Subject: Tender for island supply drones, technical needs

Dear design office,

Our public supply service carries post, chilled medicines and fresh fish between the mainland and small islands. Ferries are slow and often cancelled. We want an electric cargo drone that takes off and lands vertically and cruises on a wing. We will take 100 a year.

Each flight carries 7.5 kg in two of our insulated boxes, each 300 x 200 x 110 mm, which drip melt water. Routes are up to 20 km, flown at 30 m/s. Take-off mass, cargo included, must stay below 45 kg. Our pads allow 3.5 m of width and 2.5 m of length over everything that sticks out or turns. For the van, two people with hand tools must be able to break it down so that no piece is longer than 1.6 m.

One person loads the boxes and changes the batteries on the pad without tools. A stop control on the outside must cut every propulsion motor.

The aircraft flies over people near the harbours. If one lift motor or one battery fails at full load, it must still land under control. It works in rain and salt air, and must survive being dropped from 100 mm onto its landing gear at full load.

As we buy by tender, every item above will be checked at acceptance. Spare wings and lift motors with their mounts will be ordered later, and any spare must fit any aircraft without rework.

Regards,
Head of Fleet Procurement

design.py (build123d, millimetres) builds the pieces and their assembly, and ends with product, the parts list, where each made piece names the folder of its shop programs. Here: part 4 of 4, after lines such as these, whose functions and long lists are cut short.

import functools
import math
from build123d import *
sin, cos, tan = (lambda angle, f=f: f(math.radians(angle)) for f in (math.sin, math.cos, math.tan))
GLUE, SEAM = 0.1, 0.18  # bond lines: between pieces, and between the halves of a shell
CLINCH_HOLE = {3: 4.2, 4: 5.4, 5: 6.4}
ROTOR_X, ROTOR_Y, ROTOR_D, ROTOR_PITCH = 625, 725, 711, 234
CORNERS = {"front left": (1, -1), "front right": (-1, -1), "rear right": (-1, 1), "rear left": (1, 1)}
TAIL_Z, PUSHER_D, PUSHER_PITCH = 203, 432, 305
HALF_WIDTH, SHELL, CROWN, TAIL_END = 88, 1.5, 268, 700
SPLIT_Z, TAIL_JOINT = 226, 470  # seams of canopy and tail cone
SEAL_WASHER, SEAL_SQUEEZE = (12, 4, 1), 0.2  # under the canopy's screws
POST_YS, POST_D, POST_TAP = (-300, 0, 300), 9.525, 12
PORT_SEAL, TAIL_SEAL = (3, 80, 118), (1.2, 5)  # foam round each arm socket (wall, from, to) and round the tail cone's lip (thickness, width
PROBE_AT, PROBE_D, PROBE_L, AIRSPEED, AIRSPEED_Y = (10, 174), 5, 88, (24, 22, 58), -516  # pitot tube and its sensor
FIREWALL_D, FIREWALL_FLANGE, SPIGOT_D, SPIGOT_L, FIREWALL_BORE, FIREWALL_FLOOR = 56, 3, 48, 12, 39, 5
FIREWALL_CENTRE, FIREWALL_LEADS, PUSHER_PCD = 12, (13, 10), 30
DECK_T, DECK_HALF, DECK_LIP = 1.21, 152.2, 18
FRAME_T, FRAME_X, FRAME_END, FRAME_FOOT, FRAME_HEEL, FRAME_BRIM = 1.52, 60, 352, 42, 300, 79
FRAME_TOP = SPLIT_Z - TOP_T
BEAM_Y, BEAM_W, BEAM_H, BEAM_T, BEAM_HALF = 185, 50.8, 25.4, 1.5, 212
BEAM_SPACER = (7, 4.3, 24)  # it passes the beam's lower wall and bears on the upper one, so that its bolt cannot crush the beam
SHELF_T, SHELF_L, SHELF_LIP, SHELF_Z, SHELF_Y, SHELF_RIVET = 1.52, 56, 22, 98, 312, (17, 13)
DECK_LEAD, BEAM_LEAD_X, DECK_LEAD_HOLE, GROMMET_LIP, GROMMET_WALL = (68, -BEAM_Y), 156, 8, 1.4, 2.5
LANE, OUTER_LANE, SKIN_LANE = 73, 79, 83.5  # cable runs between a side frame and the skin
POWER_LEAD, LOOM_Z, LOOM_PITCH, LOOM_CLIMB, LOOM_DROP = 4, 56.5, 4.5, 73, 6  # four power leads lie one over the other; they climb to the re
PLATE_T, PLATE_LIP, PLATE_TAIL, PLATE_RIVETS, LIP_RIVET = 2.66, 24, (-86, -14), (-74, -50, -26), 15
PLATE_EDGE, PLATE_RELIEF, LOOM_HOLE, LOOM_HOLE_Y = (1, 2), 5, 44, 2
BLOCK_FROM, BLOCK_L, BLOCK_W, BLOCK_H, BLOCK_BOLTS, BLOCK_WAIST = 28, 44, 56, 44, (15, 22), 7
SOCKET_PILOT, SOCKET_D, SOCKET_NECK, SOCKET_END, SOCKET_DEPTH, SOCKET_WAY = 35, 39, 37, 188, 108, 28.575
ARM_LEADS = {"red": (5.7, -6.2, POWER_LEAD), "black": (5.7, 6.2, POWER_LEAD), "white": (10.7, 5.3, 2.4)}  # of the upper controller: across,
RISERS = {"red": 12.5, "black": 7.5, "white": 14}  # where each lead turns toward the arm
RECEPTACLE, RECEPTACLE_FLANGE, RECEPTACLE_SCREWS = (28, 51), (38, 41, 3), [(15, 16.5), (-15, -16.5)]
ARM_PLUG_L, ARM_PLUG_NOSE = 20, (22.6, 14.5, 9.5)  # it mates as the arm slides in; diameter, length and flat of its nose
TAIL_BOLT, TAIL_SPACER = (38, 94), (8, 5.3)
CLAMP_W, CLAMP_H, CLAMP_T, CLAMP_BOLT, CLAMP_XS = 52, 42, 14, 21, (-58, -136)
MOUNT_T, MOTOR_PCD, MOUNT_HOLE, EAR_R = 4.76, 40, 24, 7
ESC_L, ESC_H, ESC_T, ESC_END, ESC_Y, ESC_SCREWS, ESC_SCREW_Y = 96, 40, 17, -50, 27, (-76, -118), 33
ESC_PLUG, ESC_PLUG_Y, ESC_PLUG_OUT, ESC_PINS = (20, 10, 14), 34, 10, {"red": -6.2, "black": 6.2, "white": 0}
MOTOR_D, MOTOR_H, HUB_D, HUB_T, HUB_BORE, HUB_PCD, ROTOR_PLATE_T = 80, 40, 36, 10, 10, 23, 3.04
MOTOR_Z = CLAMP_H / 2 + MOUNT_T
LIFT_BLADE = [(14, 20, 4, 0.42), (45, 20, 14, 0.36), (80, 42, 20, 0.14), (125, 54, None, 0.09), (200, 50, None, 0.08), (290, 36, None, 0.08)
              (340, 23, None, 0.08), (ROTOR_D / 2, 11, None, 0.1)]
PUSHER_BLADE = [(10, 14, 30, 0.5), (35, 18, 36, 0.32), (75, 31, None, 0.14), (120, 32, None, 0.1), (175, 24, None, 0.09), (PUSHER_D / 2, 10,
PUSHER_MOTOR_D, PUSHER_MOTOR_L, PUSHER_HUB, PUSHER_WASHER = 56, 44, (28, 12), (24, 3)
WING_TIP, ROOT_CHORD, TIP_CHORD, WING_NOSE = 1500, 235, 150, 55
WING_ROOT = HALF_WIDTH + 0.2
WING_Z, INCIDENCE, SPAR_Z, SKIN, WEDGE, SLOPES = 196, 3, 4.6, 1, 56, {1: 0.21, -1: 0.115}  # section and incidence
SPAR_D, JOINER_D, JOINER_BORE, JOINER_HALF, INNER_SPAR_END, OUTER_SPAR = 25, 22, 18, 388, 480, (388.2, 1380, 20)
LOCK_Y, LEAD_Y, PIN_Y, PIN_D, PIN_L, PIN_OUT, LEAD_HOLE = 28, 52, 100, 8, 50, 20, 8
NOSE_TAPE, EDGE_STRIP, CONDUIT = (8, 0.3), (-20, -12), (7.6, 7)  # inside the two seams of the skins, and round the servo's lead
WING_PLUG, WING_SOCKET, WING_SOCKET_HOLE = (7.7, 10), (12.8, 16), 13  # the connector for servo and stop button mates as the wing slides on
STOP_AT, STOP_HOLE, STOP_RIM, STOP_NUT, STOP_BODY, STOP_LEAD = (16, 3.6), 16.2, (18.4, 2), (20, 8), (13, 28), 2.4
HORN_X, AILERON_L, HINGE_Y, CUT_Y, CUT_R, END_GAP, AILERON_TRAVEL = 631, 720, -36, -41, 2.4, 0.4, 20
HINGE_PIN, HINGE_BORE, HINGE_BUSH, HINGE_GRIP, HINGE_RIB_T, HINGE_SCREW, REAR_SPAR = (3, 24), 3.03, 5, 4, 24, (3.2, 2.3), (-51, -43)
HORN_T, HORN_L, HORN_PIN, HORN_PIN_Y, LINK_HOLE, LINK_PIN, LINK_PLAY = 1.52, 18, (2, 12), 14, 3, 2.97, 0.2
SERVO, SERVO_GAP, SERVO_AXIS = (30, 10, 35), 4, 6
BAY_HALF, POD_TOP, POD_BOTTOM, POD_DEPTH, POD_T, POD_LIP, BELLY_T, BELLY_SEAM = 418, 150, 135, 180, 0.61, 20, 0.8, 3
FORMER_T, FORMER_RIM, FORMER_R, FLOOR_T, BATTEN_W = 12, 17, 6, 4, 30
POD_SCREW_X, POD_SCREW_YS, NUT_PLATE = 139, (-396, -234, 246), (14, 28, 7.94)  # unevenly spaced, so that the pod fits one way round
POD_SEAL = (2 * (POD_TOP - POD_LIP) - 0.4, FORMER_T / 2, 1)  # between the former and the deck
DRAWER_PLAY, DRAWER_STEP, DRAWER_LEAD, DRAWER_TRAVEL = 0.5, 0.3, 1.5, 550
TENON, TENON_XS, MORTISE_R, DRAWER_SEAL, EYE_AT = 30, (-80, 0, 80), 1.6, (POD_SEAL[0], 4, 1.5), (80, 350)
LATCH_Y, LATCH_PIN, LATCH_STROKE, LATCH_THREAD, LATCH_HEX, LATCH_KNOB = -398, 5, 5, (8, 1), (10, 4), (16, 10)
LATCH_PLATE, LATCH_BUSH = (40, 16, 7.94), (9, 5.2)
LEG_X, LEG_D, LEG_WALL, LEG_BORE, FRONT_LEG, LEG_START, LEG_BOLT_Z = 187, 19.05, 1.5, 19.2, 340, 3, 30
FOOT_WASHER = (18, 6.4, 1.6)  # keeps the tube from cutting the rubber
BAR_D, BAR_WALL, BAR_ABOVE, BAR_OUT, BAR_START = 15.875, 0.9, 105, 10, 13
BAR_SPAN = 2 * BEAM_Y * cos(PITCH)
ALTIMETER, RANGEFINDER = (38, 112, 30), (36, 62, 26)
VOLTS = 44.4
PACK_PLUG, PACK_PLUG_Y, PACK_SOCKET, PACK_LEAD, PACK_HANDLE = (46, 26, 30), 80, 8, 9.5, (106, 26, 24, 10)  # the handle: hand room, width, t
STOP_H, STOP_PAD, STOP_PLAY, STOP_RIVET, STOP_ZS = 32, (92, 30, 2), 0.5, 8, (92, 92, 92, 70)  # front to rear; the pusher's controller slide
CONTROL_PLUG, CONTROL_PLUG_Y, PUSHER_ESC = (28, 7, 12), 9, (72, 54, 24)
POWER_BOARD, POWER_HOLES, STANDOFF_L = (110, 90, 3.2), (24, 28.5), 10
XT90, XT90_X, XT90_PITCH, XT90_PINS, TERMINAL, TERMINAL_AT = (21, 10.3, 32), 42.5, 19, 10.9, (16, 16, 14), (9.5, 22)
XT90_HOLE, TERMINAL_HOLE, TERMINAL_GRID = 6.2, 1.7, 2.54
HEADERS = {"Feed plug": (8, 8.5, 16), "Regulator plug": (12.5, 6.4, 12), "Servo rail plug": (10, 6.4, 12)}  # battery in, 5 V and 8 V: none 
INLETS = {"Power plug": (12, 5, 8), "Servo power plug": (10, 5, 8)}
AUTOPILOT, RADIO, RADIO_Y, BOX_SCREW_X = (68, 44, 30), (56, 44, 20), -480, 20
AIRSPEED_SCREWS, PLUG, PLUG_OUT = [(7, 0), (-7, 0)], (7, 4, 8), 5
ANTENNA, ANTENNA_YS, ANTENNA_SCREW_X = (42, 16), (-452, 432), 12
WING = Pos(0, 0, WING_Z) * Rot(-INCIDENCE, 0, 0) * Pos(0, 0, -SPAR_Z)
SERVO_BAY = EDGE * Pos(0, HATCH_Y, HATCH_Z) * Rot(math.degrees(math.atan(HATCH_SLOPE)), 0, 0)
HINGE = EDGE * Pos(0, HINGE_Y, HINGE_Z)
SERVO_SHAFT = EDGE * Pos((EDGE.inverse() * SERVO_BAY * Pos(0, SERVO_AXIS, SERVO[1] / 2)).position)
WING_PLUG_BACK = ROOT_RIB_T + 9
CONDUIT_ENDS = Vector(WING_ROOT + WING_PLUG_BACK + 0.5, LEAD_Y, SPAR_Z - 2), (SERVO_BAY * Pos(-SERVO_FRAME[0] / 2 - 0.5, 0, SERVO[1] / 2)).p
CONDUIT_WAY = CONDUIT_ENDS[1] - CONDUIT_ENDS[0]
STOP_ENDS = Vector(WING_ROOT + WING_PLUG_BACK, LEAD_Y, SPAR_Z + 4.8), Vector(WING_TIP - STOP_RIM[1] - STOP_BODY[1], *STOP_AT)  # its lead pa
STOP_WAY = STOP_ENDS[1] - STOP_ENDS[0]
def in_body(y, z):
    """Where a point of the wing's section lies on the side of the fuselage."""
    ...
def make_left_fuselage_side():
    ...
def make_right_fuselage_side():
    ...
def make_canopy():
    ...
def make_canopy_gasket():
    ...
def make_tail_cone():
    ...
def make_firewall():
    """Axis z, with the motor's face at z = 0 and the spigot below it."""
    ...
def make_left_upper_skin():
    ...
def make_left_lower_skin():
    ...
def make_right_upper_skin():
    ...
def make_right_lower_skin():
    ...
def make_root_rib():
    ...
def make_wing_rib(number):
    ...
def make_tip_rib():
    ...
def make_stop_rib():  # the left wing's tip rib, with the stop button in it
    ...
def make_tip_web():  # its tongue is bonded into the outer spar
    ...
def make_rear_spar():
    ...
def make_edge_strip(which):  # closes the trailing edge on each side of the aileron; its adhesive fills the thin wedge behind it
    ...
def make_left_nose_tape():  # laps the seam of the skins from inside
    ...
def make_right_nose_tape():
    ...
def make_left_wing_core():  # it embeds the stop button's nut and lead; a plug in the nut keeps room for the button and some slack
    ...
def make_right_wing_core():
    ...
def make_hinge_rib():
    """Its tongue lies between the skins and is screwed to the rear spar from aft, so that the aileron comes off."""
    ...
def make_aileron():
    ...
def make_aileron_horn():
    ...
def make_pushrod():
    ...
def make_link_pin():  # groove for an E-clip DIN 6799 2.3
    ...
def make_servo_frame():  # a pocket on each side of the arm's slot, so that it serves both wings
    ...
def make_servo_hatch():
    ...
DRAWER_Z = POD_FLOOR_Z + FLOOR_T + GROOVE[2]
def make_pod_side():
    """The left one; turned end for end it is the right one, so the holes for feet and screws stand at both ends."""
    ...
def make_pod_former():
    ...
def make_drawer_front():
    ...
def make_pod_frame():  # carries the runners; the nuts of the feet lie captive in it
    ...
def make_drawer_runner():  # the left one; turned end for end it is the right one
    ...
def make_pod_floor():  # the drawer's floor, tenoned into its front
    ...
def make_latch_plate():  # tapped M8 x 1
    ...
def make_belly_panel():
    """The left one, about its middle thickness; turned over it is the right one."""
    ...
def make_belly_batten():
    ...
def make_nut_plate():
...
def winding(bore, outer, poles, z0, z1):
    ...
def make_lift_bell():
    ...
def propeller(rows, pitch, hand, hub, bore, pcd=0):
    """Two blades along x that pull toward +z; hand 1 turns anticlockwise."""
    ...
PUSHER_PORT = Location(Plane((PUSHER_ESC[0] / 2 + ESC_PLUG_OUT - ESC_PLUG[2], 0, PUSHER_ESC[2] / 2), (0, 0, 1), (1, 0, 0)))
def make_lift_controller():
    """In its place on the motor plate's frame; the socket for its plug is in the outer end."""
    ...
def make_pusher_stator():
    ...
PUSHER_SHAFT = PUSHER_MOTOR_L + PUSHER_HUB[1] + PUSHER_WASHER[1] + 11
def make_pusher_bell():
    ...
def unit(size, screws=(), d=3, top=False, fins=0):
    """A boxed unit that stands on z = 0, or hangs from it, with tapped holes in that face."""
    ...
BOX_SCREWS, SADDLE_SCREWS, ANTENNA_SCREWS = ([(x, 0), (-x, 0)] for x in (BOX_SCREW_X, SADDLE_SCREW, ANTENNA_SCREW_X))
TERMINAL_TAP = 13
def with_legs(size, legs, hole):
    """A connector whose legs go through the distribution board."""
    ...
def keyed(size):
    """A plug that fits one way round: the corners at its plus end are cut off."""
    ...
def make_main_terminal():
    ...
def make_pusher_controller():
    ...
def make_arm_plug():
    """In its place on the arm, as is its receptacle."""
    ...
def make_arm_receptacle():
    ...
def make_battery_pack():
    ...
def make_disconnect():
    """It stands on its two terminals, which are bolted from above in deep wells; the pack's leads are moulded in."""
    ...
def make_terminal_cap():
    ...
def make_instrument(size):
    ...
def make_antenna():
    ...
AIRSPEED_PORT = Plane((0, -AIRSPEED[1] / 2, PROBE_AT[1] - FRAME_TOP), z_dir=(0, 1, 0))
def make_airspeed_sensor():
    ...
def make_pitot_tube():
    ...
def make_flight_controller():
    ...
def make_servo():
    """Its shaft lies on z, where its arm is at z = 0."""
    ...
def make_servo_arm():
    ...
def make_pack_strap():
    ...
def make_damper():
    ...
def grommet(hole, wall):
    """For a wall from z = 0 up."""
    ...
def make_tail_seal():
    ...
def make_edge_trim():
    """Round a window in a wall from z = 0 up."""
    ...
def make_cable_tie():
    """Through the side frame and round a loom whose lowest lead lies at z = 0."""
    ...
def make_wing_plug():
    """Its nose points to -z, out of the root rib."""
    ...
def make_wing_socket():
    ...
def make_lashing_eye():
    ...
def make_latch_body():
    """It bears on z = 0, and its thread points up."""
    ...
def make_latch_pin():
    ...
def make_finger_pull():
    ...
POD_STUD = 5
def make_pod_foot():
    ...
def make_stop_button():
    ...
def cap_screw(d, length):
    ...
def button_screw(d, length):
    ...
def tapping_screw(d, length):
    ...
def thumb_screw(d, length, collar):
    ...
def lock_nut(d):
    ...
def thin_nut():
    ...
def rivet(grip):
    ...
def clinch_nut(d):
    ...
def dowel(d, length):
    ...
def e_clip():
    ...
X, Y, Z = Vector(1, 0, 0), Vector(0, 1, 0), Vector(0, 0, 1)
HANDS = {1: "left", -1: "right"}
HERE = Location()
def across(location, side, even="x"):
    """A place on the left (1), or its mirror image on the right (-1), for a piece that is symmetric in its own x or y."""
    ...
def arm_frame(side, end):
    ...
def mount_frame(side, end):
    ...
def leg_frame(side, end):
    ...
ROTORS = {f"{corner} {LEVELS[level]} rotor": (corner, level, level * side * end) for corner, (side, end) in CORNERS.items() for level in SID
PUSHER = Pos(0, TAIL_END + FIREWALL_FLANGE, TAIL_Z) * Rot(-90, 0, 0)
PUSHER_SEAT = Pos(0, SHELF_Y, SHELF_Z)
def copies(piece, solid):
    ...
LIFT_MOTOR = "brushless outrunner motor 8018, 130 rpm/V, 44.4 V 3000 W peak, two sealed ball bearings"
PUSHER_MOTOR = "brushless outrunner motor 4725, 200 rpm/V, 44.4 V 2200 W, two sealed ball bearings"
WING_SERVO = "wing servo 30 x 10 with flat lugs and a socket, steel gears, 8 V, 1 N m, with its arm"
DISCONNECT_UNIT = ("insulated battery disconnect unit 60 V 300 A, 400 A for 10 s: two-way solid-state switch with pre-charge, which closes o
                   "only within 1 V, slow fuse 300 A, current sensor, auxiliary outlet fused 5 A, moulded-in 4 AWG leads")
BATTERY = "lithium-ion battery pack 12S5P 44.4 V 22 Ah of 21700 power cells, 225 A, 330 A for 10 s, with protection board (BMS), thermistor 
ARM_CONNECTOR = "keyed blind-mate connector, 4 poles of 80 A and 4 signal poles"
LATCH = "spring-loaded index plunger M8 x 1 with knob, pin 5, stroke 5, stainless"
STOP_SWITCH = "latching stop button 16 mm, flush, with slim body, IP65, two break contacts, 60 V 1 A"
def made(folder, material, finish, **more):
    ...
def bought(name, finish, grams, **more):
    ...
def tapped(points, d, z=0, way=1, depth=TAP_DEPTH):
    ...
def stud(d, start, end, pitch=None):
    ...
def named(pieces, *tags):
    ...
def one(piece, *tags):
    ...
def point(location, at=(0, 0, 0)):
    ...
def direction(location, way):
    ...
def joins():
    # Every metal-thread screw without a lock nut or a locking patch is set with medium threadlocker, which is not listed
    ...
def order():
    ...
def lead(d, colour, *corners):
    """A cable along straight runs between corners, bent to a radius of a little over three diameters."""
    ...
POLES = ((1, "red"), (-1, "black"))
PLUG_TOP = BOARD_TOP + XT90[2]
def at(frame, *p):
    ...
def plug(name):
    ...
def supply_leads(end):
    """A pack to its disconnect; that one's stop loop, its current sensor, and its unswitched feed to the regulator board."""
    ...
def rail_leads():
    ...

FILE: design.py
def lift_leads(name):
    """Power pair and signal lead to the arm's receptacle, and on from its plug to a controller; that one's three phases."""
    corner, level, _ = ROTORS[name]
    side, end = CORNERS[corner]
    root, mount, row = arm_frame(side, end), mount_frame(side, end), end * (1 + (level > 0))
    seat = mount * Rot(90 - 90 * level, 0, 0)

    # The lower controller lies upside down, and so does its pair: like poles lie diagonally in the arm, so that their fields cancel at the compass
    ways = {"red": "black", "black": "red"} if level < 0 else {}

    def to_the_arm(colour):
        way = ways.get(colour, colour)
        return [at(root, along, level * ARM_LEADS[way][0], ARM_LEADS[way][1]) for along in (RISERS[way], BLOCK_FROM - RECEPTACLE_FLANGE[2])]
    for pole, colour in POLES:
        riser, pin = to_the_arm(colour)
        x, y = side * (XT90_X - pole * XT90_PINS / 2), row * XT90_PITCH
        low = LOOM_Z + LOOM_PITCH * (2 * (level > 0) + (pole > 0))
        high = low + (LOOM_CLIMB if end > 0 else -LOOM_DROP)
        climb = [(side * LANE, start, z) for start, z in zip((70, 230) if end > 0 else (-285, -335), (low, high))]
        twist = pole * (level < 0)  # half a turn on the way across
        across = [(side * LANE, riser.Y - end * twist * POWER_LEAD / 2, high), (riser.X, riser.Y, high - twist * LOOM_PITCH)]
        yield lead(POWER_LEAD, colour, (x, y, PLUG_TOP), (x, y, low), (side * LANE, y, low), *climb, *across, riser, pin)
    (riser, pin), start = to_the_arm("white"), plug(name)
    aft = [(side * LANE, start.Y, start.Z), (side * LANE, riser.Y, start.Z)] * (end > 0)
    yield lead(ARM_LEADS["white"][2], "white", start, *aft, (riser.X, riser.Y, start.Z), riser, pin)
    for colour in ARM_LEADS:
        out, z, d = ARM_LEADS[ways.get(colour, colour)]
        y, face = level * out, ESC_END + ESC_PLUG_OUT
        turn = face + 3.2 * d
        yield lead(d, colour, at(root, ARM_SPAN[0] + ARM_PLUG_L, y, z), at(root, SOCKET_END, y, z), at(mount, CLAMP_XS[1] - 40, y, z), at(mount, turn, y, z),
                   at(seat, turn, ESC_PLUG_Y, ESC_PINS[colour]), at(seat, face, ESC_PLUG_Y, ESC_PINS[colour]))
    for k in range(3):
        x, y = 6 * k - 19, 29.2 + 2.7 * k
        yield lead(3.6, "black", at(seat, ESC_END, ESC_Y + 3 + 4 * k, 13), at(seat, x, y, 13), at(seat, x, y, MOTOR_Z))


def pusher_leads():
    start, pins = plug("pusher"), {colour: at(PUSHER_SEAT * PUSHER_PORT, -z, 0, ESC_PLUG[2]) for colour, z in ESC_PINS.items()}
    for pole, colour in POLES:
        x, low, end = XT90_X - pole * XT90_PINS / 2, LOOM_Z + LOOM_PITCH * (pole > 0), pins[colour]
        yield lead(POWER_LEAD, colour, (x, 0, PLUG_TOP), (x, 0, low), (OUTER_LANE, 0, low), (OUTER_LANE, 70, low), (OUTER_LANE, 250, end.Z), (OUTER_LANE, end.Y, end.Z), end)
    end = pins["white"]
    yield lead(2.4, "white", start, (OUTER_LANE, start.Y, start.Z), (OUTER_LANE, 100, start.Z), (SKIN_LANE, 250, 122), (SKIN_LANE, end.Y, end.Z), end)
    for angle in (90, 210, 330):
        x, z = 2.3 * cos(angle), TAIL_Z - FIREWALL_LEADS[0] + 2.3 * sin(angle)
        yield lead(3.6, "black", (3 * x, SHELF_Y + PUSHER_ESC[1] / 2, 109), (3 * x, 388, 109), (2 * x, 480, 168), (x, 640, z), (x, TAIL_END + FIREWALL_FLANGE, z))


def side_leads(side):
    """To a wing's socket and from its plug to the servo, and down the front leg to the instrument on the bar."""
    start, (y, z) = plug(f"{HANDS[side]} servo"), in_body(LEAD_Y, SPAR_Z)
    wing = [at(WING, WING_ROOT + WING_PLUG_BACK, LEAD_Y, SPAR_Z), at(WING, *CONDUIT_ENDS[1]), at(WING * SERVO_BAY, -SERVO_GAP - SERVO[2] - PLUG_OUT, 0, SERVO[1] / 2)]
    for k, colour in enumerate(("black", "red", "orange"), -1):
        x, height = side * (OUTER_LANE + k), start.Z + k
        yield lead(1.4, colour, start + Vector(0, -k, k), (x, start.Y - k, height), (x, y - k, height), (x, y - k, z - WING_SOCKET[0] / 2))
        yield lead(1.4, colour, *((side * p.X, p.Y + 1.4 * k, p.Z) for p in wing))
    if side > 0:  # four cores to the stop button
        yield lead(STOP_LEAD, "black", *(at(WING, *(STOP_ENDS[0] + STOP_WAY * t)) for t in (0, 0.5, 1)))
    start, x, bar_z = plug(f"{HANDS[side]} instrument"), side * SKIN_LANE, BAR_ABOVE - FRONT_LEG
    box_y = (BAR_SPAN - (ALTIMETER if side > 0 else RANGEFINDER)[1]) / 2
    leg_way = [(-11.5, 0, -80), (-11.5, 0, bar_z + 36), (-12.5, 15, bar_z + 14), (-4, 31, bar_z), (0.2, 56, bar_z), (0.2, box_y - 38, bar_z),
               (0.2, box_y - 16, bar_z - 14), (0.2, box_y, bar_z - 14)]
    yield lead(3, "black", start, (x, start.Y, start.Z), (x, -BEAM_Y, start.Z), (x, -BEAM_Y, 60), (side * DECK_LEAD[0], -BEAM_Y, 22), (side * DECK_LEAD[0], -BEAM_Y, -14),
               (side * BEAM_LEAD_X, -BEAM_Y, -14), (side * BEAM_LEAD_X, -BEAM_Y, -50), *(at(leg_frame(side, -1), side * u, v, w) for u, v, w in leg_way))


def sensor_leads():
    roof = SPLIT_Z + 4
    end, z = plug("radio"), FRAME_TOP - RADIO[2] / 2
    yield lead(3, "grey", (end.X, RADIO_Y + RADIO[1] / 2, z), (end.X, end.Y, z), end)
    start, end = Vector(PROBE_AT[0], AIRSPEED_Y + AIRSPEED[1] / 2, PROBE_AT[1]), plug("airspeed")
    yield lead(2.4, "grey", start, start + Y * 30, end - Y * 110, end)
    end = plug("front antenna")
    yield lead(3, "grey", (0, ANTENNA_YS[0] + ANTENNA[0] / 2, roof), (0, -412, roof), (end.X, -412, end.Z), end)
    end = plug("rear antenna")
    yield lead(3, "grey", (0, ANTENNA_YS[1] - ANTENNA[0] / 2, roof), (0, 396, roof), (60, 350, roof), (60, end.Y, roof), (end.X, end.Y, roof), end)


def cables():
    lift = [cable for name in ROTORS for cable in lift_leads(name)]
    return [*supply_leads(-1), *supply_leads(1), *rail_leads(), *lift, *pusher_leads(), *side_leads(1), *side_leads(-1), *sensor_leads()]


if __name__ == "__main__":
    assembly = Compound(children=[
        *copies("Deck", make_deck()),  # Deck
        *copies("Left side frame", make_left_side_frame()),  # Left side frame
        *copies("Right side frame", make_right_side_frame()),  # Right side frame
        *copies("Top plate", make_top_plate()),  # Top plate
        *copies("Shelf", make_shelf()),  # Shelf
        *copies("Pack stop", make_pack_stop()),  # Pack stop
        *copies("Sill rail", make_sill_rail()),  # Sill rail
        *copies("Canopy post", make_canopy_post()),  # Canopy post
        *copies("Wing block", make_wing_block()),  # Wing block
        *copies("Left fuselage side", make_left_fuselage_side()),  # Left fuselage side
        *copies("Right fuselage side", make_right_fuselage_side()),  # Right fuselage side
        *copies("Canopy", make_canopy()),  # Canopy
        *copies("Canopy gasket", make_canopy_gasket()),  # Canopy gasket
        *copies("Tail cone", make_tail_cone()),  # Tail cone
        *copies("Firewall", make_firewall()),  # Firewall
        *copies("Pusher washer", make_pusher_washer()),  # Pusher washer
        *copies("Front upper arm plate", make_front_upper_arm_plate()),  # Front upper arm plate
        *copies("Rear upper arm plate", make_rear_upper_arm_plate()),  # Rear upper arm plate
        *copies("Lower arm plate", make_lower_arm_plate()),  # Lower arm plate
        *copies("Root block", make_root_block()),  # Root block
        *copies("Arm socket", make_arm_socket()),  # Arm socket
        *copies("Socket collar", make_socket_collar()),  # Socket collar
        *copies("Arm cap", make_arm_cap()),  # Arm cap
        *copies("Lead guide", make_lead_guide()),  # Lead guide
        *copies("Motor clamp", make_motor_clamp()),  # Motor clamp
        *copies("Motor plate", make_motor_plate()),  # Motor plate
        *copies("Rotor plate", make_rotor_plate()),  # Rotor plate
        *copies("Left upper skin", make_left_upper_skin()),  # Left upper skin
        *copies("Left lower skin", make_left_lower_skin()),  # Left lower skin
        *copies("Right upper skin", make_right_upper_skin()),  # Right upper skin
        *copies("Right lower skin", make_right_lower_skin()),  # Right lower skin
        *copies("Root rib", make_root_rib()),  # Root rib
        *copies("Wing rib 1", make_wing_rib(1)),  # Wing rib 1
        *copies("Wing rib 2", make_wing_rib(2)),  # Wing rib 2
        *copies("Wing rib 3", make_wing_rib(3)),  # Wing rib 3
        *copies("Wing rib 4", make_wing_rib(4)),  # Wing rib 4
        *copies("Wing rib 5", make_wing_rib(5)),  # Wing rib 5
        *copies("Wing rib 6", make_wing_rib(6)),  # Wing rib 6
        *copies("Wing rib 7", make_wing_rib(7)),  # Wing rib 7
        *copies("Tip rib", make_tip_rib()),  # Tip rib
        *copies("Stop rib", make_stop_rib()),  # Stop rib
        *copies("Tip web", make_tip_web()),  # Tip web
        *copies("Rear spar", make_rear_spar()),  # Rear spar
        *copies("Inner edge strip", make_edge_strip("inner")),  # Inner edge strip
        *copies("Outer edge strip", make_edge_strip("outer")),  # Outer edge strip
        *copies("Hinge rib", make_hinge_rib()),  # Hinge rib
        *copies("Aileron", make_aileron()),  # Aileron
        *copies("Aileron horn", make_aileron_horn()),  # Aileron horn
        *copies("Pushrod", make_pushrod()),  # Pushrod
        *copies("Link pin", make_link_pin()),  # Link pin
        *copies("Servo frame", make_servo_frame()),  # Servo frame
        *copies("Servo hatch", make_servo_hatch()),  # Servo hatch
        *copies("Pod side", make_pod_side()),  # Pod side
        *copies("Pod former", make_pod_former()),  # Pod former
        *copies("Pod frame", make_pod_frame()),  # Pod frame
        *copies("Drawer runner", make_drawer_runner()),  # Drawer runner
        *copies("Drawer front", make_drawer_front()),  # Drawer front
        *copies("Pod floor", make_pod_floor()),  # Pod floor
        *copies("Belly panel", make_belly_panel()),  # Belly panel
        *copies("Belly batten", make_belly_batten()),  # Belly batten
        *copies("Nut plate", make_nut_plate()),  # Nut plate
        *copies("Latch plate", make_latch_plate()),  # Latch plate
        *copies("Bow fairing", make_bow_fairing()),  # Bow fairing
        *copies("Stern fairing", make_stern_fairing()),  # Stern fairing
        *copies("Cargo liner", make_cargo_liner()),  # Cargo liner
        *copies("Gear beam", make_gear_beam()),  # Gear beam
        *copies("Beam plug", make_beam_plug()),  # Beam plug
        *copies("Leg socket", make_leg_socket()),  # Leg socket
        *copies("Front leg", make_front_leg()),  # Front leg
        *copies("Rear leg", make_rear_leg()),  # Rear leg
        *copies("Leg bar", make_leg_bar()),  # Leg bar
        *copies("Leg tee", make_leg_tee()),  # Leg tee
        *copies("Ball foot", make_ball_foot()),  # Ball foot
        *copies("Bar saddle", make_bar_saddle()),  # Bar saddle
        *copies("Avionics tray", make_avionics_tray()),  # Avionics tray
        *copies("Pack pad", make_pack_pad()),  # Pack pad
        *copies("Distribution board", make_distribution_board()),  # Distribution board
        *copies("Regulator board", make_regulator_board()),  # Regulator board
        *copies("Lift stator", make_lift_stator()),  # Lift stator
        *copies("Lift winding", winding(28, 70, 24, 10, 28)),  # Lift winding
        *copies("Lift bearing", sleeve(22, 10.06, 0, 6)),  # Lift bearing
        *copies("Lift bell", make_lift_bell()),  # Lift bell
        *copies("Lift magnet ring", sleeve(MOTOR_D, 71.5, 7, 28)),  # Lift magnet ring
        *copies("Lift rotor CCW", propeller(LIFT_BLADE, ROTOR_PITCH, 1, (HUB_D, HUB_T), HUB_BORE, HUB_PCD)),  # Lift rotor CCW
        *copies("Lift rotor CW", propeller(LIFT_BLADE, ROTOR_PITCH, -1, (HUB_D, HUB_T), HUB_BORE, HUB_PCD)),  # Lift rotor CW
        *copies("Lift controller", make_lift_controller()),  # Lift controller
        *copies("Pusher stator", make_pusher_stator()),  # Pusher stator
        *copies("Pusher winding", winding(20, 47, 12, 10, 35)),  # Pusher winding
        *copies("Pusher bearing", sleeve(16, 8.06, 0, 5)),  # Pusher bearing
        *copies("Pusher bell", make_pusher_bell()),  # Pusher bell
        *copies("Pusher propeller", propeller(PUSHER_BLADE, PUSHER_PITCH, -1, PUSHER_HUB, 8.05)),  # Pusher propeller
        *copies("Pusher controller", make_pusher_controller()),  # Pusher controller
        *copies("Controller plug", keyed(ESC_PLUG)),  # Controller plug
        *copies("Arm plug", make_arm_plug()),  # Arm plug
        *copies("Arm receptacle", make_arm_receptacle()),  # Arm receptacle
        *copies("Left arm", make_left_arm()),  # Left arm
        *copies("Right arm", make_right_arm()),  # Right arm
        *copies("Joiner sleeve", sleeve(SPAR_D, JOINER_D, 0, 2 * (HALF_WIDTH - SHELL - GLUE))),  # Joiner sleeve
        *copies("Wing joiner", sleeve(JOINER_D - 0.1, JOINER_BORE, 0, 2 * JOINER_HALF)),  # Wing joiner
        *copies("Inner spar", sleeve(SPAR_D, JOINER_D, 0, INNER_SPAR_END - WING_ROOT)),  # Inner spar
        *copies("Outer spar", sleeve(JOINER_D - 0.1, OUTER_SPAR[2], 0, OUTER_SPAR[1] - OUTER_SPAR[0])),  # Outer spar
        *copies("Left wing core", make_left_wing_core()),  # Left wing core
        *copies("Right wing core", make_right_wing_core()),  # Right wing core
        *copies("Left nose tape", make_left_nose_tape()),  # Left nose tape
        *copies("Right nose tape", make_right_nose_tape()),  # Right nose tape
        *copies("Lead conduit", sleeve(*CONDUIT, 0, CONDUIT_WAY.length)),  # Lead conduit
        *copies("Servo", make_servo()),  # Servo
        *copies("Servo arm", make_servo_arm()),  # Servo arm
        *copies("Servo plug", unit(PLUG)),  # Servo plug
        *copies("Battery pack", make_battery_pack()),  # Battery pack
        *copies("Pack plug", keyed(PACK_PLUG)),  # Pack plug
        *copies("Pack strap", make_pack_strap()),  # Pack strap
        *copies("Stop pad", unit(STOP_PAD)),  # Stop pad
        *copies("Battery disconnect", make_disconnect()),  # Battery disconnect
        *copies("Terminal cap", make_terminal_cap()),  # Terminal cap
        *copies("Control plug", keyed(CONTROL_PLUG)),  # Control plug
        *copies("XT90 plug", with_legs(XT90, XT90_LEGS, XT90_HOLE)),  # XT90 plug
        *copies("Main terminal", make_main_terminal()),  # Main terminal
        *copies("Regulator plug", keyed(HEADERS["Regulator plug"])),  # Regulator plug
        *copies("Servo rail plug", keyed(HEADERS["Servo rail plug"])),  # Servo rail plug
        *copies("Feed plug", keyed(HEADERS["Feed plug"])),  # Feed plug
        *copies("Flight controller", make_flight_controller()),  # Flight controller
        *copies("Power plug", keyed(INLETS["Power plug"])),  # Power plug
        *copies("Servo power plug", keyed(INLETS["Servo power plug"])),  # Servo power plug
        *copies("Damper", make_damper()),  # Damper
        *copies("Edge trim", make_edge_trim()),  # Edge trim
        *copies("Cable tie", make_cable_tie()),  # Cable tie
        *copies("Wing plug", make_wing_plug()),  # Wing plug
        *copies("Wing socket", make_wing_socket()),  # Wing socket
        *copies("Pod seal", unit(POD_SEAL)),  # Pod seal
        *copies("Drawer seal", unit(DRAWER_SEAL)),  # Drawer seal
        *copies("Latch body", make_latch_body()),  # Latch body
        *copies("Latch pin", make_latch_pin()),  # Latch pin
        *copies("Latch bush", sleeve(*LATCH_BUSH, 0, FLOOR_T)),  # Latch bush
        *copies("Finger pull", make_finger_pull()),  # Finger pull
        *copies("Sealing washer", sleeve(*SEAL_WASHER[:2], 0, SEAL_WASHER[2])),  # Sealing washer
        *copies("Port seal", sleeve(SOCKET_D + 2 * PORT_SEAL[0], SOCKET_D, *PORT_SEAL[1:])),  # Port seal
        *copies("Tail seal", make_tail_seal()),  # Tail seal
        *copies("Tail spacer", sleeve(*TAIL_SPACER, 0, BLOCK_H)),  # Tail spacer
        *copies("Beam spacer", sleeve(*BEAM_SPACER[:2], 0, BEAM_SPACER[2])),  # Beam spacer
        *copies("Foot washer", sleeve(*FOOT_WASHER[:2], 0, FOOT_WASHER[2])),  # Foot washer
        *copies("Hinge pin", dowel(*HINGE_PIN)),  # Hinge pin
        *copies("Hinge bush", sleeve(HINGE_BUSH, HINGE_BORE, 0, HINGE_GRIP)),  # Hinge bush
        *copies("Horn pin", dowel(*HORN_PIN)),  # Horn pin
        *copies("Grommet", grommet(DECK_LEAD_HOLE, GROMMET_WALL)),  # Grommet
        *copies("Beam grommet", grommet(DECK_LEAD_HOLE, BEAM_T)),  # Beam grommet
        *copies("Loom grommet", grommet(LOOM_HOLE, PLATE_T)),  # Loom grommet
        *copies("Radio", unit(RADIO, BOX_SCREWS, fins=3)),  # Radio
        *copies("Satellite antenna", make_antenna()),  # Satellite antenna
        *copies("Airspeed sensor", make_airspeed_sensor()),  # Airspeed sensor
        *copies("Pitot tube", make_pitot_tube()),  # Pitot tube
        *copies("Signal plug", unit(PLUG)),  # Signal plug
        *copies("Radar altimeter", make_instrument(ALTIMETER)),  # Radar altimeter
        *copies("Rangefinder", make_instrument(RANGEFINDER)),  # Rangefinder
        *copies("Stop button", make_stop_button()),  # Stop button
        *copies("Stop nut", sleeve(STOP_NUT[0], 16, -STOP_NUT[1], 0)),  # Stop nut
        *copies("Pod foot", make_pod_foot()),  # Pod foot
        *copies("Lashing eye", make_lashing_eye()),  # Lashing eye
        *copies("Canopy screw", thumb_screw(4, 10, 0)),  # Canopy screw
        *copies("Pod screw", button_screw(5, 10)),  # Pod screw
        *copies("Wing screw", thumb_screw(5, 35, 7.5)),  # Wing screw
        *copies("Frame screw", button_screw(4, 8)),  # Frame screw
        *copies("Sheet screw", button_screw(4, 6)),  # Sheet screw
        *copies("Shelf screw", cap_screw(4, 20)),  # Shelf screw
        *copies("Beam bolt", button_screw(4, 35)),  # Beam bolt
        *copies("Eye screw", button_screw(5, 10)),  # Eye screw
        *copies("Terminal bolt", cap_screw(8, 16)),  # Terminal bolt
        *copies("Controller screw", button_screw(3, 10)),  # Controller screw
        *copies("Socket bolt", button_screw(4, 10)),  # Socket bolt
        *copies("Arm bolt", cap_screw(5, 45)),  # Arm bolt
        *copies("Button screw M3", button_screw(3, 8)),  # Button screw M3
        *copies("Root bolt", cap_screw(5, 55)),  # Root bolt
        *copies("Collar screw", cap_screw(4, 20)),  # Collar screw
        *copies("Clamp bolt", cap_screw(4, 60)),  # Clamp bolt
        *copies("Motor screw", cap_screw(4, 12)),  # Motor screw
        *copies("Rotor screw", cap_screw(3, 20)),  # Rotor screw
        *copies("Socket screw", cap_screw(5, 40)),  # Socket screw
        *copies("Leg bolt", cap_screw(5, 35)),  # Leg bolt
        *copies("Tee bolt", cap_screw(4, 35)),  # Tee bolt
        *copies("Saddle screw", cap_screw(3, 16)),  # Saddle screw
        *copies("Hatch screw", tapping_screw(2.9, 9.5)),  # Hatch screw
        *copies("Hinge screw", tapping_screw(2.2, 9.5)),  # Hinge screw
        *copies("Servo screw", tapping_screw(2.2, 6.5)),  # Servo screw
        *copies("Lock nut M4", lock_nut(4)),  # Lock nut M4
        *copies("Lock nut M5", lock_nut(5)),  # Lock nut M5
        *copies("Lock nut M8", lock_nut(8)),  # Lock nut M8
        *copies("Foot nut", thin_nut()),  # Foot nut
        *copies("Plate rivet", rivet(FRAME_T + PLATE_T)),  # Plate rivet
        *copies("Shelf rivet", rivet(FRAME_T + SHELF_T)),  # Shelf rivet
        *copies("Deck rivet", rivet(FRAME_T + DECK_T)),  # Deck rivet
        *copies("Clinch nut M4", clinch_nut(4)),  # Clinch nut M4
        *copies("Clinch nut M5", clinch_nut(5)),  # Clinch nut M5
        *copies("Standoff", sleeve(CLINCH_HOLE[3], 3, 0, STANDOFF_L)),  # Standoff
        *copies("Incidence pin", dowel(PIN_D, PIN_L)),  # Incidence pin
        *copies("Link clip", e_clip()),  # Link clip
    ])

    port_thread = [{**tapped([(0, 0)], PROBE_D)[0], "from": list(AIRSPEED_PORT.origin), "to": list(AIRSPEED_PORT.offset(TAP_DEPTH).origin)}]
    pieces = {
        "Deck": made("deck", "aluminium 5052-H32", "dark grey anodised"),
        "Left side frame": made("left_side_frame", "aluminium 5052-H32", "aluminium"),
        "Right side frame": made("right_side_frame", "aluminium 5052-H32", "aluminium"),
        "Top plate": made("top_plate", "aluminium 5052-H32", "aluminium"),
        "Shelf": made("shelf", "aluminium 5052-H32", "aluminium"),
        "Pack stop": made("pack_stop", "aluminium 5052-H32", "aluminium"),
        "Sill rail": made("sill_rail", "aluminium 6063-T6", "aluminium"),
        "Canopy post": made("canopy_post", "aluminium 6061-T6", "aluminium", threads=tapped([(0, 0)], 4, depth=POST_TAP) + tapped([(0, 0)], 4, POST_L, -1, POST_TAP)),
        "Wing block": made("wing_block", "plywood", "plywood"),
        "Left fuselage side": made("left_fuselage_side", "ASA", "white paint"),
        "Right fuselage side": made("right_fuselage_side", "ASA", "white paint"),
        "Canopy": made("canopy", "ASA", "white paint"),
        "Canopy gasket": made("canopy_gasket", "foam", "light grey foam"),
        "Tail cone": made("tail_cone", "PA12", "white paint"),
        "Firewall": made("firewall", "aluminium 6061-T6", "black anodised"),
        "Pusher washer": made("pusher_washer", "aluminium 6061-T6", "black anodised"),
        "Front upper arm plate": made("front_upper_arm_plate", "aluminium 5052-H32", "black anodised"),
        "Rear upper arm plate": made("rear_upper_arm_plate", "aluminium 5052-H32", "black anodised"),
        "Lower arm plate": made("lower_arm_plate", "aluminium 5052-H32", "black anodised"),
        "Root block": made("root_block", "aluminium 6061-T6", "black anodised"),
        "Arm socket": made("arm_socket", "aluminium 6061-T6", "black anodised"),
        "Socket collar": made("socket_collar", "aluminium 6061-T6", "black anodised"),
        "Arm cap": made("arm_cap", "PA12", "black plastic"),
        "Lead guide": made("lead_guide", "PA12", "black plastic"),
        "Motor clamp": made("motor_clamp", "aluminium 6061-T6", "black anodised"),
        "Motor plate": made("motor_plate", "aluminium 6061-T6", "black anodised"),
        "Rotor plate": made("rotor_plate", "aluminium 6061-T6", "black anodised"),
        "Left upper skin": made("left_upper_skin", "ASA", "white paint"),
        "Left lower skin": made("left_lower_skin", "ASA", "white paint"),
        "Right upper skin": made("right_upper_skin", "ASA", "white paint"),
        "Right lower skin": made("right_lower_skin", "ASA", "white paint"),
        "Root rib": made("root_rib", "aluminium 6061-T6", "aluminium"),
        "Wing rib 1": made("wing_rib_1", "plywood", "plywood"),
        "Wing rib 2": made("wing_rib_2", "plywood", "plywood"),
        "Wing rib 3": made("wing_rib_3", "plywood", "plywood"),
        "Wing rib 4": made("wing_rib_4", "plywood", "plywood"),
        "Wing rib 5": made("wing_rib_5", "plywood", "plywood"),
        "Wing rib 6": made("wing_rib_6", "plywood", "plywood"),
        "Wing rib 7": made("wing_rib_7", "plywood", "plywood"),
        "Tip rib": made("tip_rib", "plywood", "white paint"),
        "Stop rib": made("stop_rib", "plywood", "white paint"),
        "Tip web": made("tip_web", "plywood", "plywood"),
        "Rear spar": made("rear_spar", "spruce", "white paint"),
        "Inner edge strip": made("inner_edge_strip", "spruce", "white paint"),
        "Outer edge strip": made("outer_edge_strip", "spruce", "white paint"),
        "Hinge rib": made("hinge_rib", "PA12", "white plastic"),
        "Aileron": made("aileron", "spruce", "white paint"),
        "Aileron horn": made("aileron_horn", "aluminium 6061-T6", "black anodised"),
        "Pushrod": made("pushrod", "aluminium 6061-T6", "black anodised"),
        "Link pin": made("link_pin", "stainless steel 316", "stainless steel"),
        "Servo frame": made("servo_frame", "PA12", "dark grey plastic"),
        "Servo hatch": made("servo_hatch", "ASA", "#d2d2d0 plastic"),
        "Pod side": made("pod_side", "aluminium 5052-H32", "white paint"),
        "Pod former": made("pod_former", "plywood", "plywood"),
        "Pod frame": made("pod_frame", "plywood", "plywood"),
        "Drawer runner": made("drawer_runner", "beech", "beech"),
        "Drawer front": made("drawer_front", "plywood", "plywood"),
        "Pod floor": made("pod_floor", "plywood", "plywood"),
        "Belly panel": made("belly_panel", "ASA", "#d5d5e0 plastic"),
        "Belly batten": made("belly_batten", "aluminium 5052-H32", "aluminium"),
        "Nut plate": made("nut_plate", "aluminium 6061-T6", "aluminium", threads=tapped([(0, 0)], 5, depth=NUT_PLATE[2])),
        "Latch plate": made("latch_plate", "aluminium 6061-T6", "aluminium", threads=[dict(stud(8, 0, LATCH_PLATE[2], LATCH_THREAD[1])[0], male=False)]),
        "Bow fairing": made("bow_fairing", "ASA", "white paint"),
        "Stern fairing": made("stern_fairing", "ASA", "white paint"),
        "Cargo liner": made("cargo_liner", "PETG", "white plastic"),
        "Gear beam": made("gear_beam", "aluminium 6061-T6", "aluminium"),
        "Beam plug": made("beam_plug", "PA12", "black plastic"),
        "Leg socket": made("leg_socket", "aluminium 6061-T6", "aluminium"),
        "Front leg": made("front_leg", "aluminium 6061-T6", "aluminium"),
        "Rear leg": made("rear_leg", "aluminium 6061-T6", "aluminium"),
        "Leg bar": made("leg_bar", "aluminium 6061-T6", "black anodised"),
        "Leg tee": made("leg_tee", "PA12", "black plastic"),
        "Ball foot": made("ball_foot", "rubber EPDM", "#e8560f rubber"),
        "Bar saddle": made("bar_saddle", "PA12", "black plastic"),
        "Avionics tray": made("avionics_tray", "aluminium 5052-H32", "black anodised"),
        "Pack pad": made("pack_pad", "foam", "black foam"),
        "Distribution board": made("distribution_board", "FR4", "green"),
        "Regulator board": made("regulator_board", "FR4", "green"),
        "Lift stator": bought(LIFT_MOTOR, "black paint", 70, threads=tapped(on_circle(MOTOR_PCD), 4)),
        "Lift winding": bought(LIFT_MOTOR, "copper", 190),
        "Lift bearing": bought(LIFT_MOTOR, "steel", 9),
        "Lift bell": bought(LIFT_MOTOR, "black paint", 62, threads=tapped(on_circle(HUB_PCD), 3, MOTOR_H, -1)),
        "Lift magnet ring": bought(LIFT_MOTOR, "steel", 90),
        "Lift rotor CCW": bought("carbon propeller 28 x 9.2 CCW", "black plastic", 95),
        "Lift rotor CW": bought("carbon propeller 28 x 9.2 CW", "black plastic", 95),
        "Lift controller": bought("potted speed controller (ESC) 12S 80 A with sockets", "aluminium", 110, threads=tapped([(x, ESC_SCREW_Y) for x in ESC_SCREWS], 3, CLAMP_H / 2, -1)),
        "Pusher stator": bought(PUSHER_MOTOR, "black paint", 70, threads=tapped(on_circle(PUSHER_PCD), 4)),
        "Pusher winding": bought(PUSHER_MOTOR, "copper", 200),
        "Pusher bearing": bought(PUSHER_MOTOR, "steel", 4),
        "Pusher bell": bought(PUSHER_MOTOR, "#6f6a62 paint", 170, threads=stud(8, PUSHER_SHAFT, PUSHER_MOTOR_L + PUSHER_HUB[1])),
        "Pusher propeller": bought("carbon propeller 17 x 12 CW", "#3a3a38 plastic", 55),
        "Pusher controller": bought("potted speed controller (ESC) 12S 100 A with sockets", "aluminium", 130),
        "Controller plug": bought("keyed, latching, sealed plug, 2 poles of 80 A and 2 signal poles", "black plastic", 8),
        "Arm plug": bought(f"{ARM_CONNECTOR}: plug", "black plastic", 24),
        "Arm receptacle": bought(f"{ARM_CONNECTOR}: flanged receptacle", "black plastic", 32),
        "Left arm": bought("carbon tube 32 x 29, 593 long, with two cross holes, left hand", "black plastic", 132),
        "Right arm": bought("carbon tube 32 x 29, 593 long, with two cross holes, right hand", "black plastic", 132),
        "Joiner sleeve": bought("carbon tube 25 x 22, 173 long", "black plastic", 30),
        "Wing joiner": bought("carbon tube 22 x 18, ground to 21.9, 776 long", "black plastic", 150),
        "Inner spar": bought("carbon tube 25 x 22, 392 long", "black plastic", 67),
        "Outer spar": bought("carbon tube 22 x 20, ground to 21.9, 992 long", "black plastic", 96),
        "Left wing core": bought("two-part rigid polyurethane foam, 32 kg/m3, poured", "#e6d9a8 foam", 150, material="foam"),
        "Right wing core": bought("two-part rigid polyurethane foam, 32 kg/m3, poured", "#e6d9a8 foam", 150, material="foam"),
        "Left nose tape": bought("glass cloth tape 25 wide, 1400 long, laid in epoxy", "white fabric", 15, material="fabric"),
        "Right nose tape": bought("glass cloth tape 25 wide, 1400 long, laid in epoxy", "white fabric", 15, material="fabric"),
        "Lead conduit": bought("thin-walled PVC tube 7.6 x 7, 476 long", "white plastic", 4),
        "Servo": bought(WING_SERVO, "#b02020 paint", 25),
        "Servo arm": bought(WING_SERVO, "black paint", 4),
        "Servo plug": bought("keyed, latching servo plug, 3 poles, 3 A", "black plastic", 0.5),
        "Battery pack": bought(BATTERY, "#25406a plastic", 4500),
        "Pack plug": bought("keyed anti-spark battery connector, 2 poles, 250 A, 400 A for 10 s", "yellow plastic", 50),
        "Pack strap": bought("hook-and-loop webbing strap 25 x 560", "black fabric", 12, material="fabric"),
        "Stop pad": bought("self-adhesive rubber pad 92 x 30 x 2", "black rubber", 6, material="rubber EPDM"),
        "Battery disconnect": bought(DISCONNECT_UNIT, "dark grey plastic", 180),
        "Terminal cap": bought("rubber blanking plug for a 14 hole", "red rubber", 1.5, material="rubber EPDM"),
        "Control plug": bought("keyed, latching plug, 8 poles at 3, 5 A", "black plastic", 2),
        "XT90 plug": bought("connector pair XT90, 90 A", "yellow plastic", 14),
        "Main terminal": bought("board power terminal M8, 36 solder pins, 350 A", "brass", 24, threads=tapped([(0, 0)], 8, TERMINAL[2], -1, TERMINAL_TAP)),
        "Regulator plug": bought("latching connector pair JST XA, 4 poles", "white plastic", 1.5),
        "Servo rail plug": bought("latching connector pair JST XA, 3 poles", "white plastic", 1),
        "Feed plug": bought("latching connector pair JST VH, 2 poles", "white plastic", 2),
        "Flight controller": bought("flight controller 5 V 3 W with two power inputs, gyros, accelerometers and barometer", "#d8701c plastic", 85, threads=tapped(BOX_SCREWS, 3)),
        "Power plug": bought("keyed, latching plug, 6 poles at 1.5, 3 A", "white plastic", 0.7),
        "Servo power plug": bought("keyed, latching plug, 2 poles at 3, 5 A", "black plastic", 0.7),

        "Damper": bought("silicone damping ball 12 x 10", "#3d6fc0 rubber", 1, material="silicone"),
        "Edge trim": bought("rubber edge trim, U section for 1.5 sheet, 250 long", "black rubber", 3, material="rubber EPDM"),
        "Cable tie": bought("nylon cable tie 4.8 x 120, cut off", "black plastic", 0.5),
        "Wing plug": bought("blind-mate connector, 7 poles, 3 A: plug", "black plastic", 3),
        "Wing socket": bought("blind-mate connector, 7 poles, 3 A: socket with floating insert", "black plastic", 4),
        "Pod seal": bought("self-adhesive closed-cell foam tape 6 x 1, 260 long", "black foam", 0.3, material="foam"),
        "Drawer seal": bought("self-adhesive closed-cell foam tape 4 x 1.5 with a slip face, 260 long", "black foam", 0.3, material="foam"),
        "Latch body": bought(LATCH, "stainless steel", 5, threads=stud(8, POD_T + LATCH_PLATE[2], 0, LATCH_THREAD[1])),
        "Latch pin": bought(LATCH, "dark grey plastic", 5),
        "Latch bush": bought("locating bush 5.2 x 9 x 4, stainless", "stainless steel", 1.3),
        "Finger pull": bought("round flush pull for a 35 hole", "white plastic", 3),
        "Sealing washer": bought("rubber sealing washer 4 x 12 x 1", "black rubber", 0.1, material="rubber EPDM"),
        "Port seal": bought("self-adhesive closed-cell foam tape 38 x 3, 132 long", "black foam", 1.5, material="foam"),
        "Tail seal": bought("self-adhesive closed-cell foam tape 5 x 1.2, 480 long", "black foam", 0.3, material="foam"),
        "Tail spacer": bought("round spacer 5.3 x 8 x 44, aluminium", "aluminium", 3.4),
        "Beam spacer": bought("round spacer 4.3 x 7 x 24, aluminium", "aluminium", 1.6),
        "Foot washer": bought("large washer ISO 7093 M6, stainless", "stainless steel", 3),
        "Hinge pin": {"bought": "ISO2338 3x24", "finish": "stainless steel"},
        "Hinge bush": bought("oil-filled sintered bronze bush 3 x 5 x 4", "bronze", 0.4),
        "Horn pin": {"bought": "ISO2338 2x12", "finish": "stainless steel"},
        "Grommet": bought("rubber grommet for an 8 hole in a 2.5 wall, bore 4", "black rubber", 1, material="rubber EPDM"),
        "Beam grommet": bought("rubber grommet for an 8 hole in a 1.5 wall, bore 4", "black rubber", 1, material="rubber EPDM"),
        "Loom grommet": bought("rubber grommet for a 44 hole in a 2.7 wall, bore 40", "black rubber", 2.5, material="rubber EPDM"),
        "Radio": bought("command and cellular radio 5 V 3 W with built-in antennas", "dark grey paint", 65, threads=tapped(BOX_SCREWS, 3)),
        "Satellite antenna": bought("RTK GNSS receiver with antenna and compass, 5 V 0.5 W", "black plastic", 30, threads=tapped(ANTENNA_SCREWS, 3)),
        "Airspeed sensor": bought("air data sensor 5 V with M5 port", "black plastic", 25, threads=tapped(AIRSPEED_SCREWS, 3, 0, -1) + port_thread),
        "Pitot tube": bought("pitot tube 5 x 88 with M5 stud", "aluminium", 4, threads=stud(PROBE_D, 6, 0)),
        "Signal plug": bought("keyed, latching plug, 4 poles at 1.25, 3 A", "white plastic", 0.5),
        "Radar altimeter": bought("radar altimeter 5 V 2 W", "#c9c5bc plastic", 110, threads=tapped(SADDLE_SCREWS, 3, 0, -1)),
        "Rangefinder": bought("laser rangefinder 5 V 1 W", "black plastic", 55, threads=tapped(SADDLE_SCREWS, 3, 0, -1)),
        "Stop button": bought(STOP_SWITCH, "red plastic", 18, threads=stud(16, -STOP_BODY[0], 0, 1)),
        "Stop nut": bought("round nut M16 x 1, 20 x 8, aluminium", "aluminium", 2.4, threads=[dict(stud(16, -STOP_NUT[1], 0, 1)[0], male=False)]),
        "Pod foot": bought("rubber bumper 24 x 32 with M5 stud", "black rubber", 15, threads=stud(5, POD_STUD, 0)),
        "Lashing eye": bought("eye nut M5, stainless", "stainless steel", 12, threads=[dict(stud(5, 0, 7)[0], male=False)]),
        "Canopy screw": bought("knurled thumb screw DIN 653 M4x10, stainless, with locking patch", "stainless steel", 6, threads=stud(4, 0, -10)),
        "Pod screw": {"bought": "ISO7380 M5x10", "finish": "stainless steel"},
        "Wing screw": bought("knurled thumb screw DIN 464 M5x35, stainless, with locking patch", "stainless steel", 19, threads=stud(5, 0, -35)),
        "Frame screw": {"bought": "ISO7380 M4x8", "finish": "stainless steel"},
        "Sheet screw": {"bought": "ISO7380 M4x6", "finish": "stainless steel"},
        "Shelf screw": {"bought": "ISO4762 M4x20", "finish": "stainless steel"},
        "Beam bolt": {"bought": "ISO7380 M4x35", "finish": "stainless steel"},
        "Eye screw": {"bought": "ISO7380 M5x10", "finish": "stainless steel"},
        "Terminal bolt": {"bought": "ISO4762 M8x16", "finish": "stainless steel"},
        "Controller screw": {"bought": "ISO7380 M3x10", "finish": "stainless steel"},
        "Socket bolt": {"bought": "ISO7380 M4x10", "finish": "stainless steel"},
        "Arm bolt": {"bought": "ISO4762 M5x45", "finish": "stainless steel"},
        "Button screw M3": {"bought": "ISO7380 M3x8", "finish": "stainless steel"},
        "Root bolt": {"bought": "ISO4762 M5x55", "finish": "stainless steel"},
        "Collar screw": {"bought": "ISO4762 M4x20", "finish": "blackened stainless steel"},
        "Clamp bolt": {"bought": "ISO4762 M4x60", "finish": "stainless steel"},
        "Motor screw": {"bought": "ISO4762 M4x12", "finish": "stainless steel"},
        "Rotor screw": {"bought": "ISO4762 M3x20", "finish": "blackened stainless steel"},
        "Socket screw": {"bought": "ISO4762 M5x40", "finish": "blackened stainless steel"},
        "Leg bolt": {"bought": "ISO4762 M5x35", "finish": "stainless steel"},
        "Tee bolt": {"bought": "ISO4762 M4x35", "finish": "stainless steel"},
        "Saddle screw": {"bought": "ISO4762 M3x16", "finish": "stainless steel"},
        "Hatch screw": {"bought": "TAPPING 2.9x9.5", "finish": "stainless steel"},
        "Hinge screw": {"bought": "TAPPING 2.2x9.5", "finish": "stainless steel"},
        "Servo screw": {"bought": "TAPPING 2.2x6.5", "finish": "stainless steel"},
        "Lock nut M4": {"bought": "ISO10511 M4", "finish": "stainless steel"},
        "Lock nut M5": {"bought": "ISO7040 M5", "finish": "stainless steel"},
        "Lock nut M8": {"bought": "ISO7040 M8", "finish": "stainless steel"},
        "Foot nut": {"bought": "ISO4035 M5", "finish": "stainless steel"},
        "Plate rivet": {"bought": "RIVET 4x4.18", "finish": "aluminium"},
        "Shelf rivet": {"bought": "RIVET 4x3.04", "finish": "aluminium"},
        "Deck rivet": {"bought": "RIVET 4x2.73", "finish": "aluminium"},
        "Clinch nut M4": {"bought": "CLINCH M4", "finish": "stainless steel"},
        "Clinch nut M5": {"bought": "CLINCH M5", "finish": "stainless steel"},
        "Standoff": {"bought": "STANDOFF M3x10", "finish": "stainless steel"},
        "Incidence pin": {"bought": "ISO2338 8x50", "finish": "stainless steel"},
        "Link clip": {"bought": "DIN6799 2.3", "finish": "stainless steel"},
    }

    bodies, joints, loops, drives = {"airframe": ["Deck-1"]}, [], [], []
    for name, (corner, level, sense) in ROTORS.items():
        mount = mount_frame(*CORNERS[corner])
        bodies[name] = named(["Lift bell", "Lift magnet ring", "Lift rotor CCW", "Lift rotor CW", "Rotor plate", "Rotor screw"], name)
        joints.append({"name": name, "type": "hinge", "on": "airframe", "moves": name, "at": point(mount, (0, 0, level * MOTOR_Z)), "axis": direction(mount, Z)})
        drives.append({"joint": name, "by": named(["Lift stator", "Lift bell"], name), "rated": 2.2, "peak": 5, "speed": 4800 * 6, "brake": False})
    bodies["pusher"] = named(["Pusher bell", "Pusher propeller", "Pusher washer", "Lock nut M8"])
    joints.append({"name": "pusher", "type": "hinge", "on": "airframe", "moves": "pusher", "at": point(PUSHER), "axis": direction(PUSHER, Z)})  # this sense tightens its nut
    drives.append({"joint": "pusher", "by": ["Pusher stator-1", "Pusher bell-1"], "rated": 2.2, "peak": 4, "speed": 8000 * 6, "brake": False})
    for side, hand in HANDS.items():
        shaft, hinge, travel = across(WING * SERVO_SHAFT, side), across(WING * HINGE, side), [-AILERON_TRAVEL, AILERON_TRAVEL]
        servo, rod, flap, axis = f"{hand} servo", f"{hand} pushrod", f"{hand} aileron", direction(hinge, X)
        bodies |= {servo: named("Servo arm", hand), rod: named(["Pushrod", "Link pin", "Link clip"], hand),
                   flap: named(["Aileron", "Aileron horn", "Horn pin", "Hinge pin"], hand)}
        joints += [{"name": servo, "type": "hinge", "on": "airframe", "moves": servo, "at": point(shaft), "axis": axis, "range": travel},
                   {"name": rod, "type": "hinge", "on": servo, "moves": rod, "at": point(shaft, (0, 0, -HORN_L)), "axis": axis},
                   {"name": flap, "type": "hinge", "on": "airframe", "moves": flap, "at": point(hinge), "axis": axis}]
        loops.append({"between": [rod, flap], "at": point(hinge, (0, 0, -HORN_L)), "axis": axis})
        drives.append({"joint": servo, "by": named(["Servo", "Servo arm"], hand), "rated": 0.4, "peak": 1, "speed": 400, "brake": False})
    bodies["latch"] = ["Latch pin-1"]
    bodies["drawer"] = named(["Pod floor", "Cargo liner", "Lashing eye", "Eye screw", "Latch bush", "Drawer front", "Drawer seal", "Bow fairing", "Finger pull"])
    latch = point(HERE, (0, LATCH_Y, DRAWER_Z))
    joints += [{"name": "latch", "type": "slide", "on": "airframe", "moves": "latch", "at": latch, "axis": direction(HERE, -Z), "range": [0, LATCH_STROKE],
                "holds_by": ["Latch body-1", "Latch pin-1"]},
               {"name": "drawer", "type": "slide", "on": "airframe", "moves": "drawer", "at": latch, "axis": direction(HERE, -Y), "range": [0, DRAWER_TRAVEL],
                "after": {"latch": LATCH_STROKE}, "comes_out": True, "holds_by": ["Latch pin-1", "Latch bush-1"]}]

    # Full thrust of each stacked rotor and of the pusher, and each wing's greatest lift at 30 m/s
    loads = [{"on": one("Lift stator", name), "newtons": 107, "way": direction(mount_frame(*CORNERS[corner]), Z)} for name, (corner, _, _) in ROTORS.items()]
    loads += [{"on": "Pusher stator-1", "newtons": 80, "way": direction(HERE, -Y)}]
    loads += [{"on": one("Outer spar", hand), "newtons": 190, "way": direction(HERE, Z)} for hand in HANDS.values()]

    def flight(lift, pusher, roll, seconds):
        spin = {name: sense * lift for name, (_, _, sense) in ROTORS.items()}
        return {"move": {**spin, "pusher": pusher, "left servo": roll, "right servo": -roll}, "seconds": seconds, "steady": True}

    product = {
        "name": "Winged X8 cargo drone with pusher",
        "yearly": 100,
        "pieces": pieces,
        "bodies": bodies,
        "joins": joins(),
        "joints": joints,
        "loops": loops,
        "drives": drives,
        "tools": [{"on": "Pod floor-1", "at": point(HERE, (0, 0, DRAWER_Z + FLOOR_T)), "payload_kg": 7.5}],
        "balances": True,  # it flies
        # Rails
        #     A closed disconnect conducts both ways, so that the packs take up what the rotors give back as they brake.
        #     On the distribution board each of the nine XT90 outlets has its own 80 A fuse.
        #   44.4 V, 1 A, unswitched, twice: from each disconnect's fused auxiliary outlet to the regulator board.
        #   5 V, 3 A, twice: one fused converter on each pack, to the flight controller's two power inputs. It feeds radio, antennas, air data sensor,
        #     altimeter and rangefinder by their leads.
        #   8 V, 3 A: a third fused converter to the flight controller's servo rail.
        # Loads and inputs
        #   Each lift motor (68 A peak): three phase leads from its own 80 A controller; a 12 AWG pair and a signal lead run to the receptacle
        #     at the arm's root, and on from the arm's plug to a plug on the controller.
        #   Pusher motor (84 A peak in the phases, 50 A from the supply): three phase leads through the tail cone from its 100 A controller; a 12 AWG pair and a signal lead.
        #   Each servo: a three-core lead from the flight controller to the socket at the wing root, and on from its plug through a conduit to a plug on the servo.
        #   Stop button, latching: each of its two contacts opens one disconnect, which cuts all nine controllers.
        #     Both loops run through the left wing's plug and a four-core lead to the tip; the right wing's plug has the same poles, unused.
        #   Two current sensors, radio, two antennas, air data sensor, altimeter, rangefinder: one multi-core lead each to a keyed plug on the flight controller.
        #   Heading comes from the two antennas, 884 apart; their compasses back it up.
        # The hull sheds rain, but its vents and the pod's notches for the gear beams are open: the controllers are potted and both boards are varnished.
        # What gets in runs aft, to a drain in the fuselage's heel and two in the belly.
        "cables": cables(),
        "order": order(),
        "show": [{"move": {"latch": LATCH_STROKE}, "seconds": 0.2}, {"move": {"drawer": DRAWER_TRAVEL}, "seconds": 0.7}, {"move": {"drawer": 0}, "seconds": 0.7},
                 {"move": {"latch": 0}, "seconds": 0.2}, flight(180, 0, AILERON_TRAVEL, 0.6), flight(900, 0, -AILERON_TRAVEL, 0.8), flight(2160, 540, 0, 0.9),
                 flight(3240, 2160, AILERON_TRAVEL, 0.9), flight(4320, 3780, -AILERON_TRAVEL, 0.9), flight(5400, 4320, 0, 0.8)],
        "carries": [{"on": ["Cargo liner-1"], "newtons": 74}],
        "spec": {"grams": 27500,
                 "size": [2 * WING_TIP, None, None], "volts": VOLTS, "loads": loads},
    }
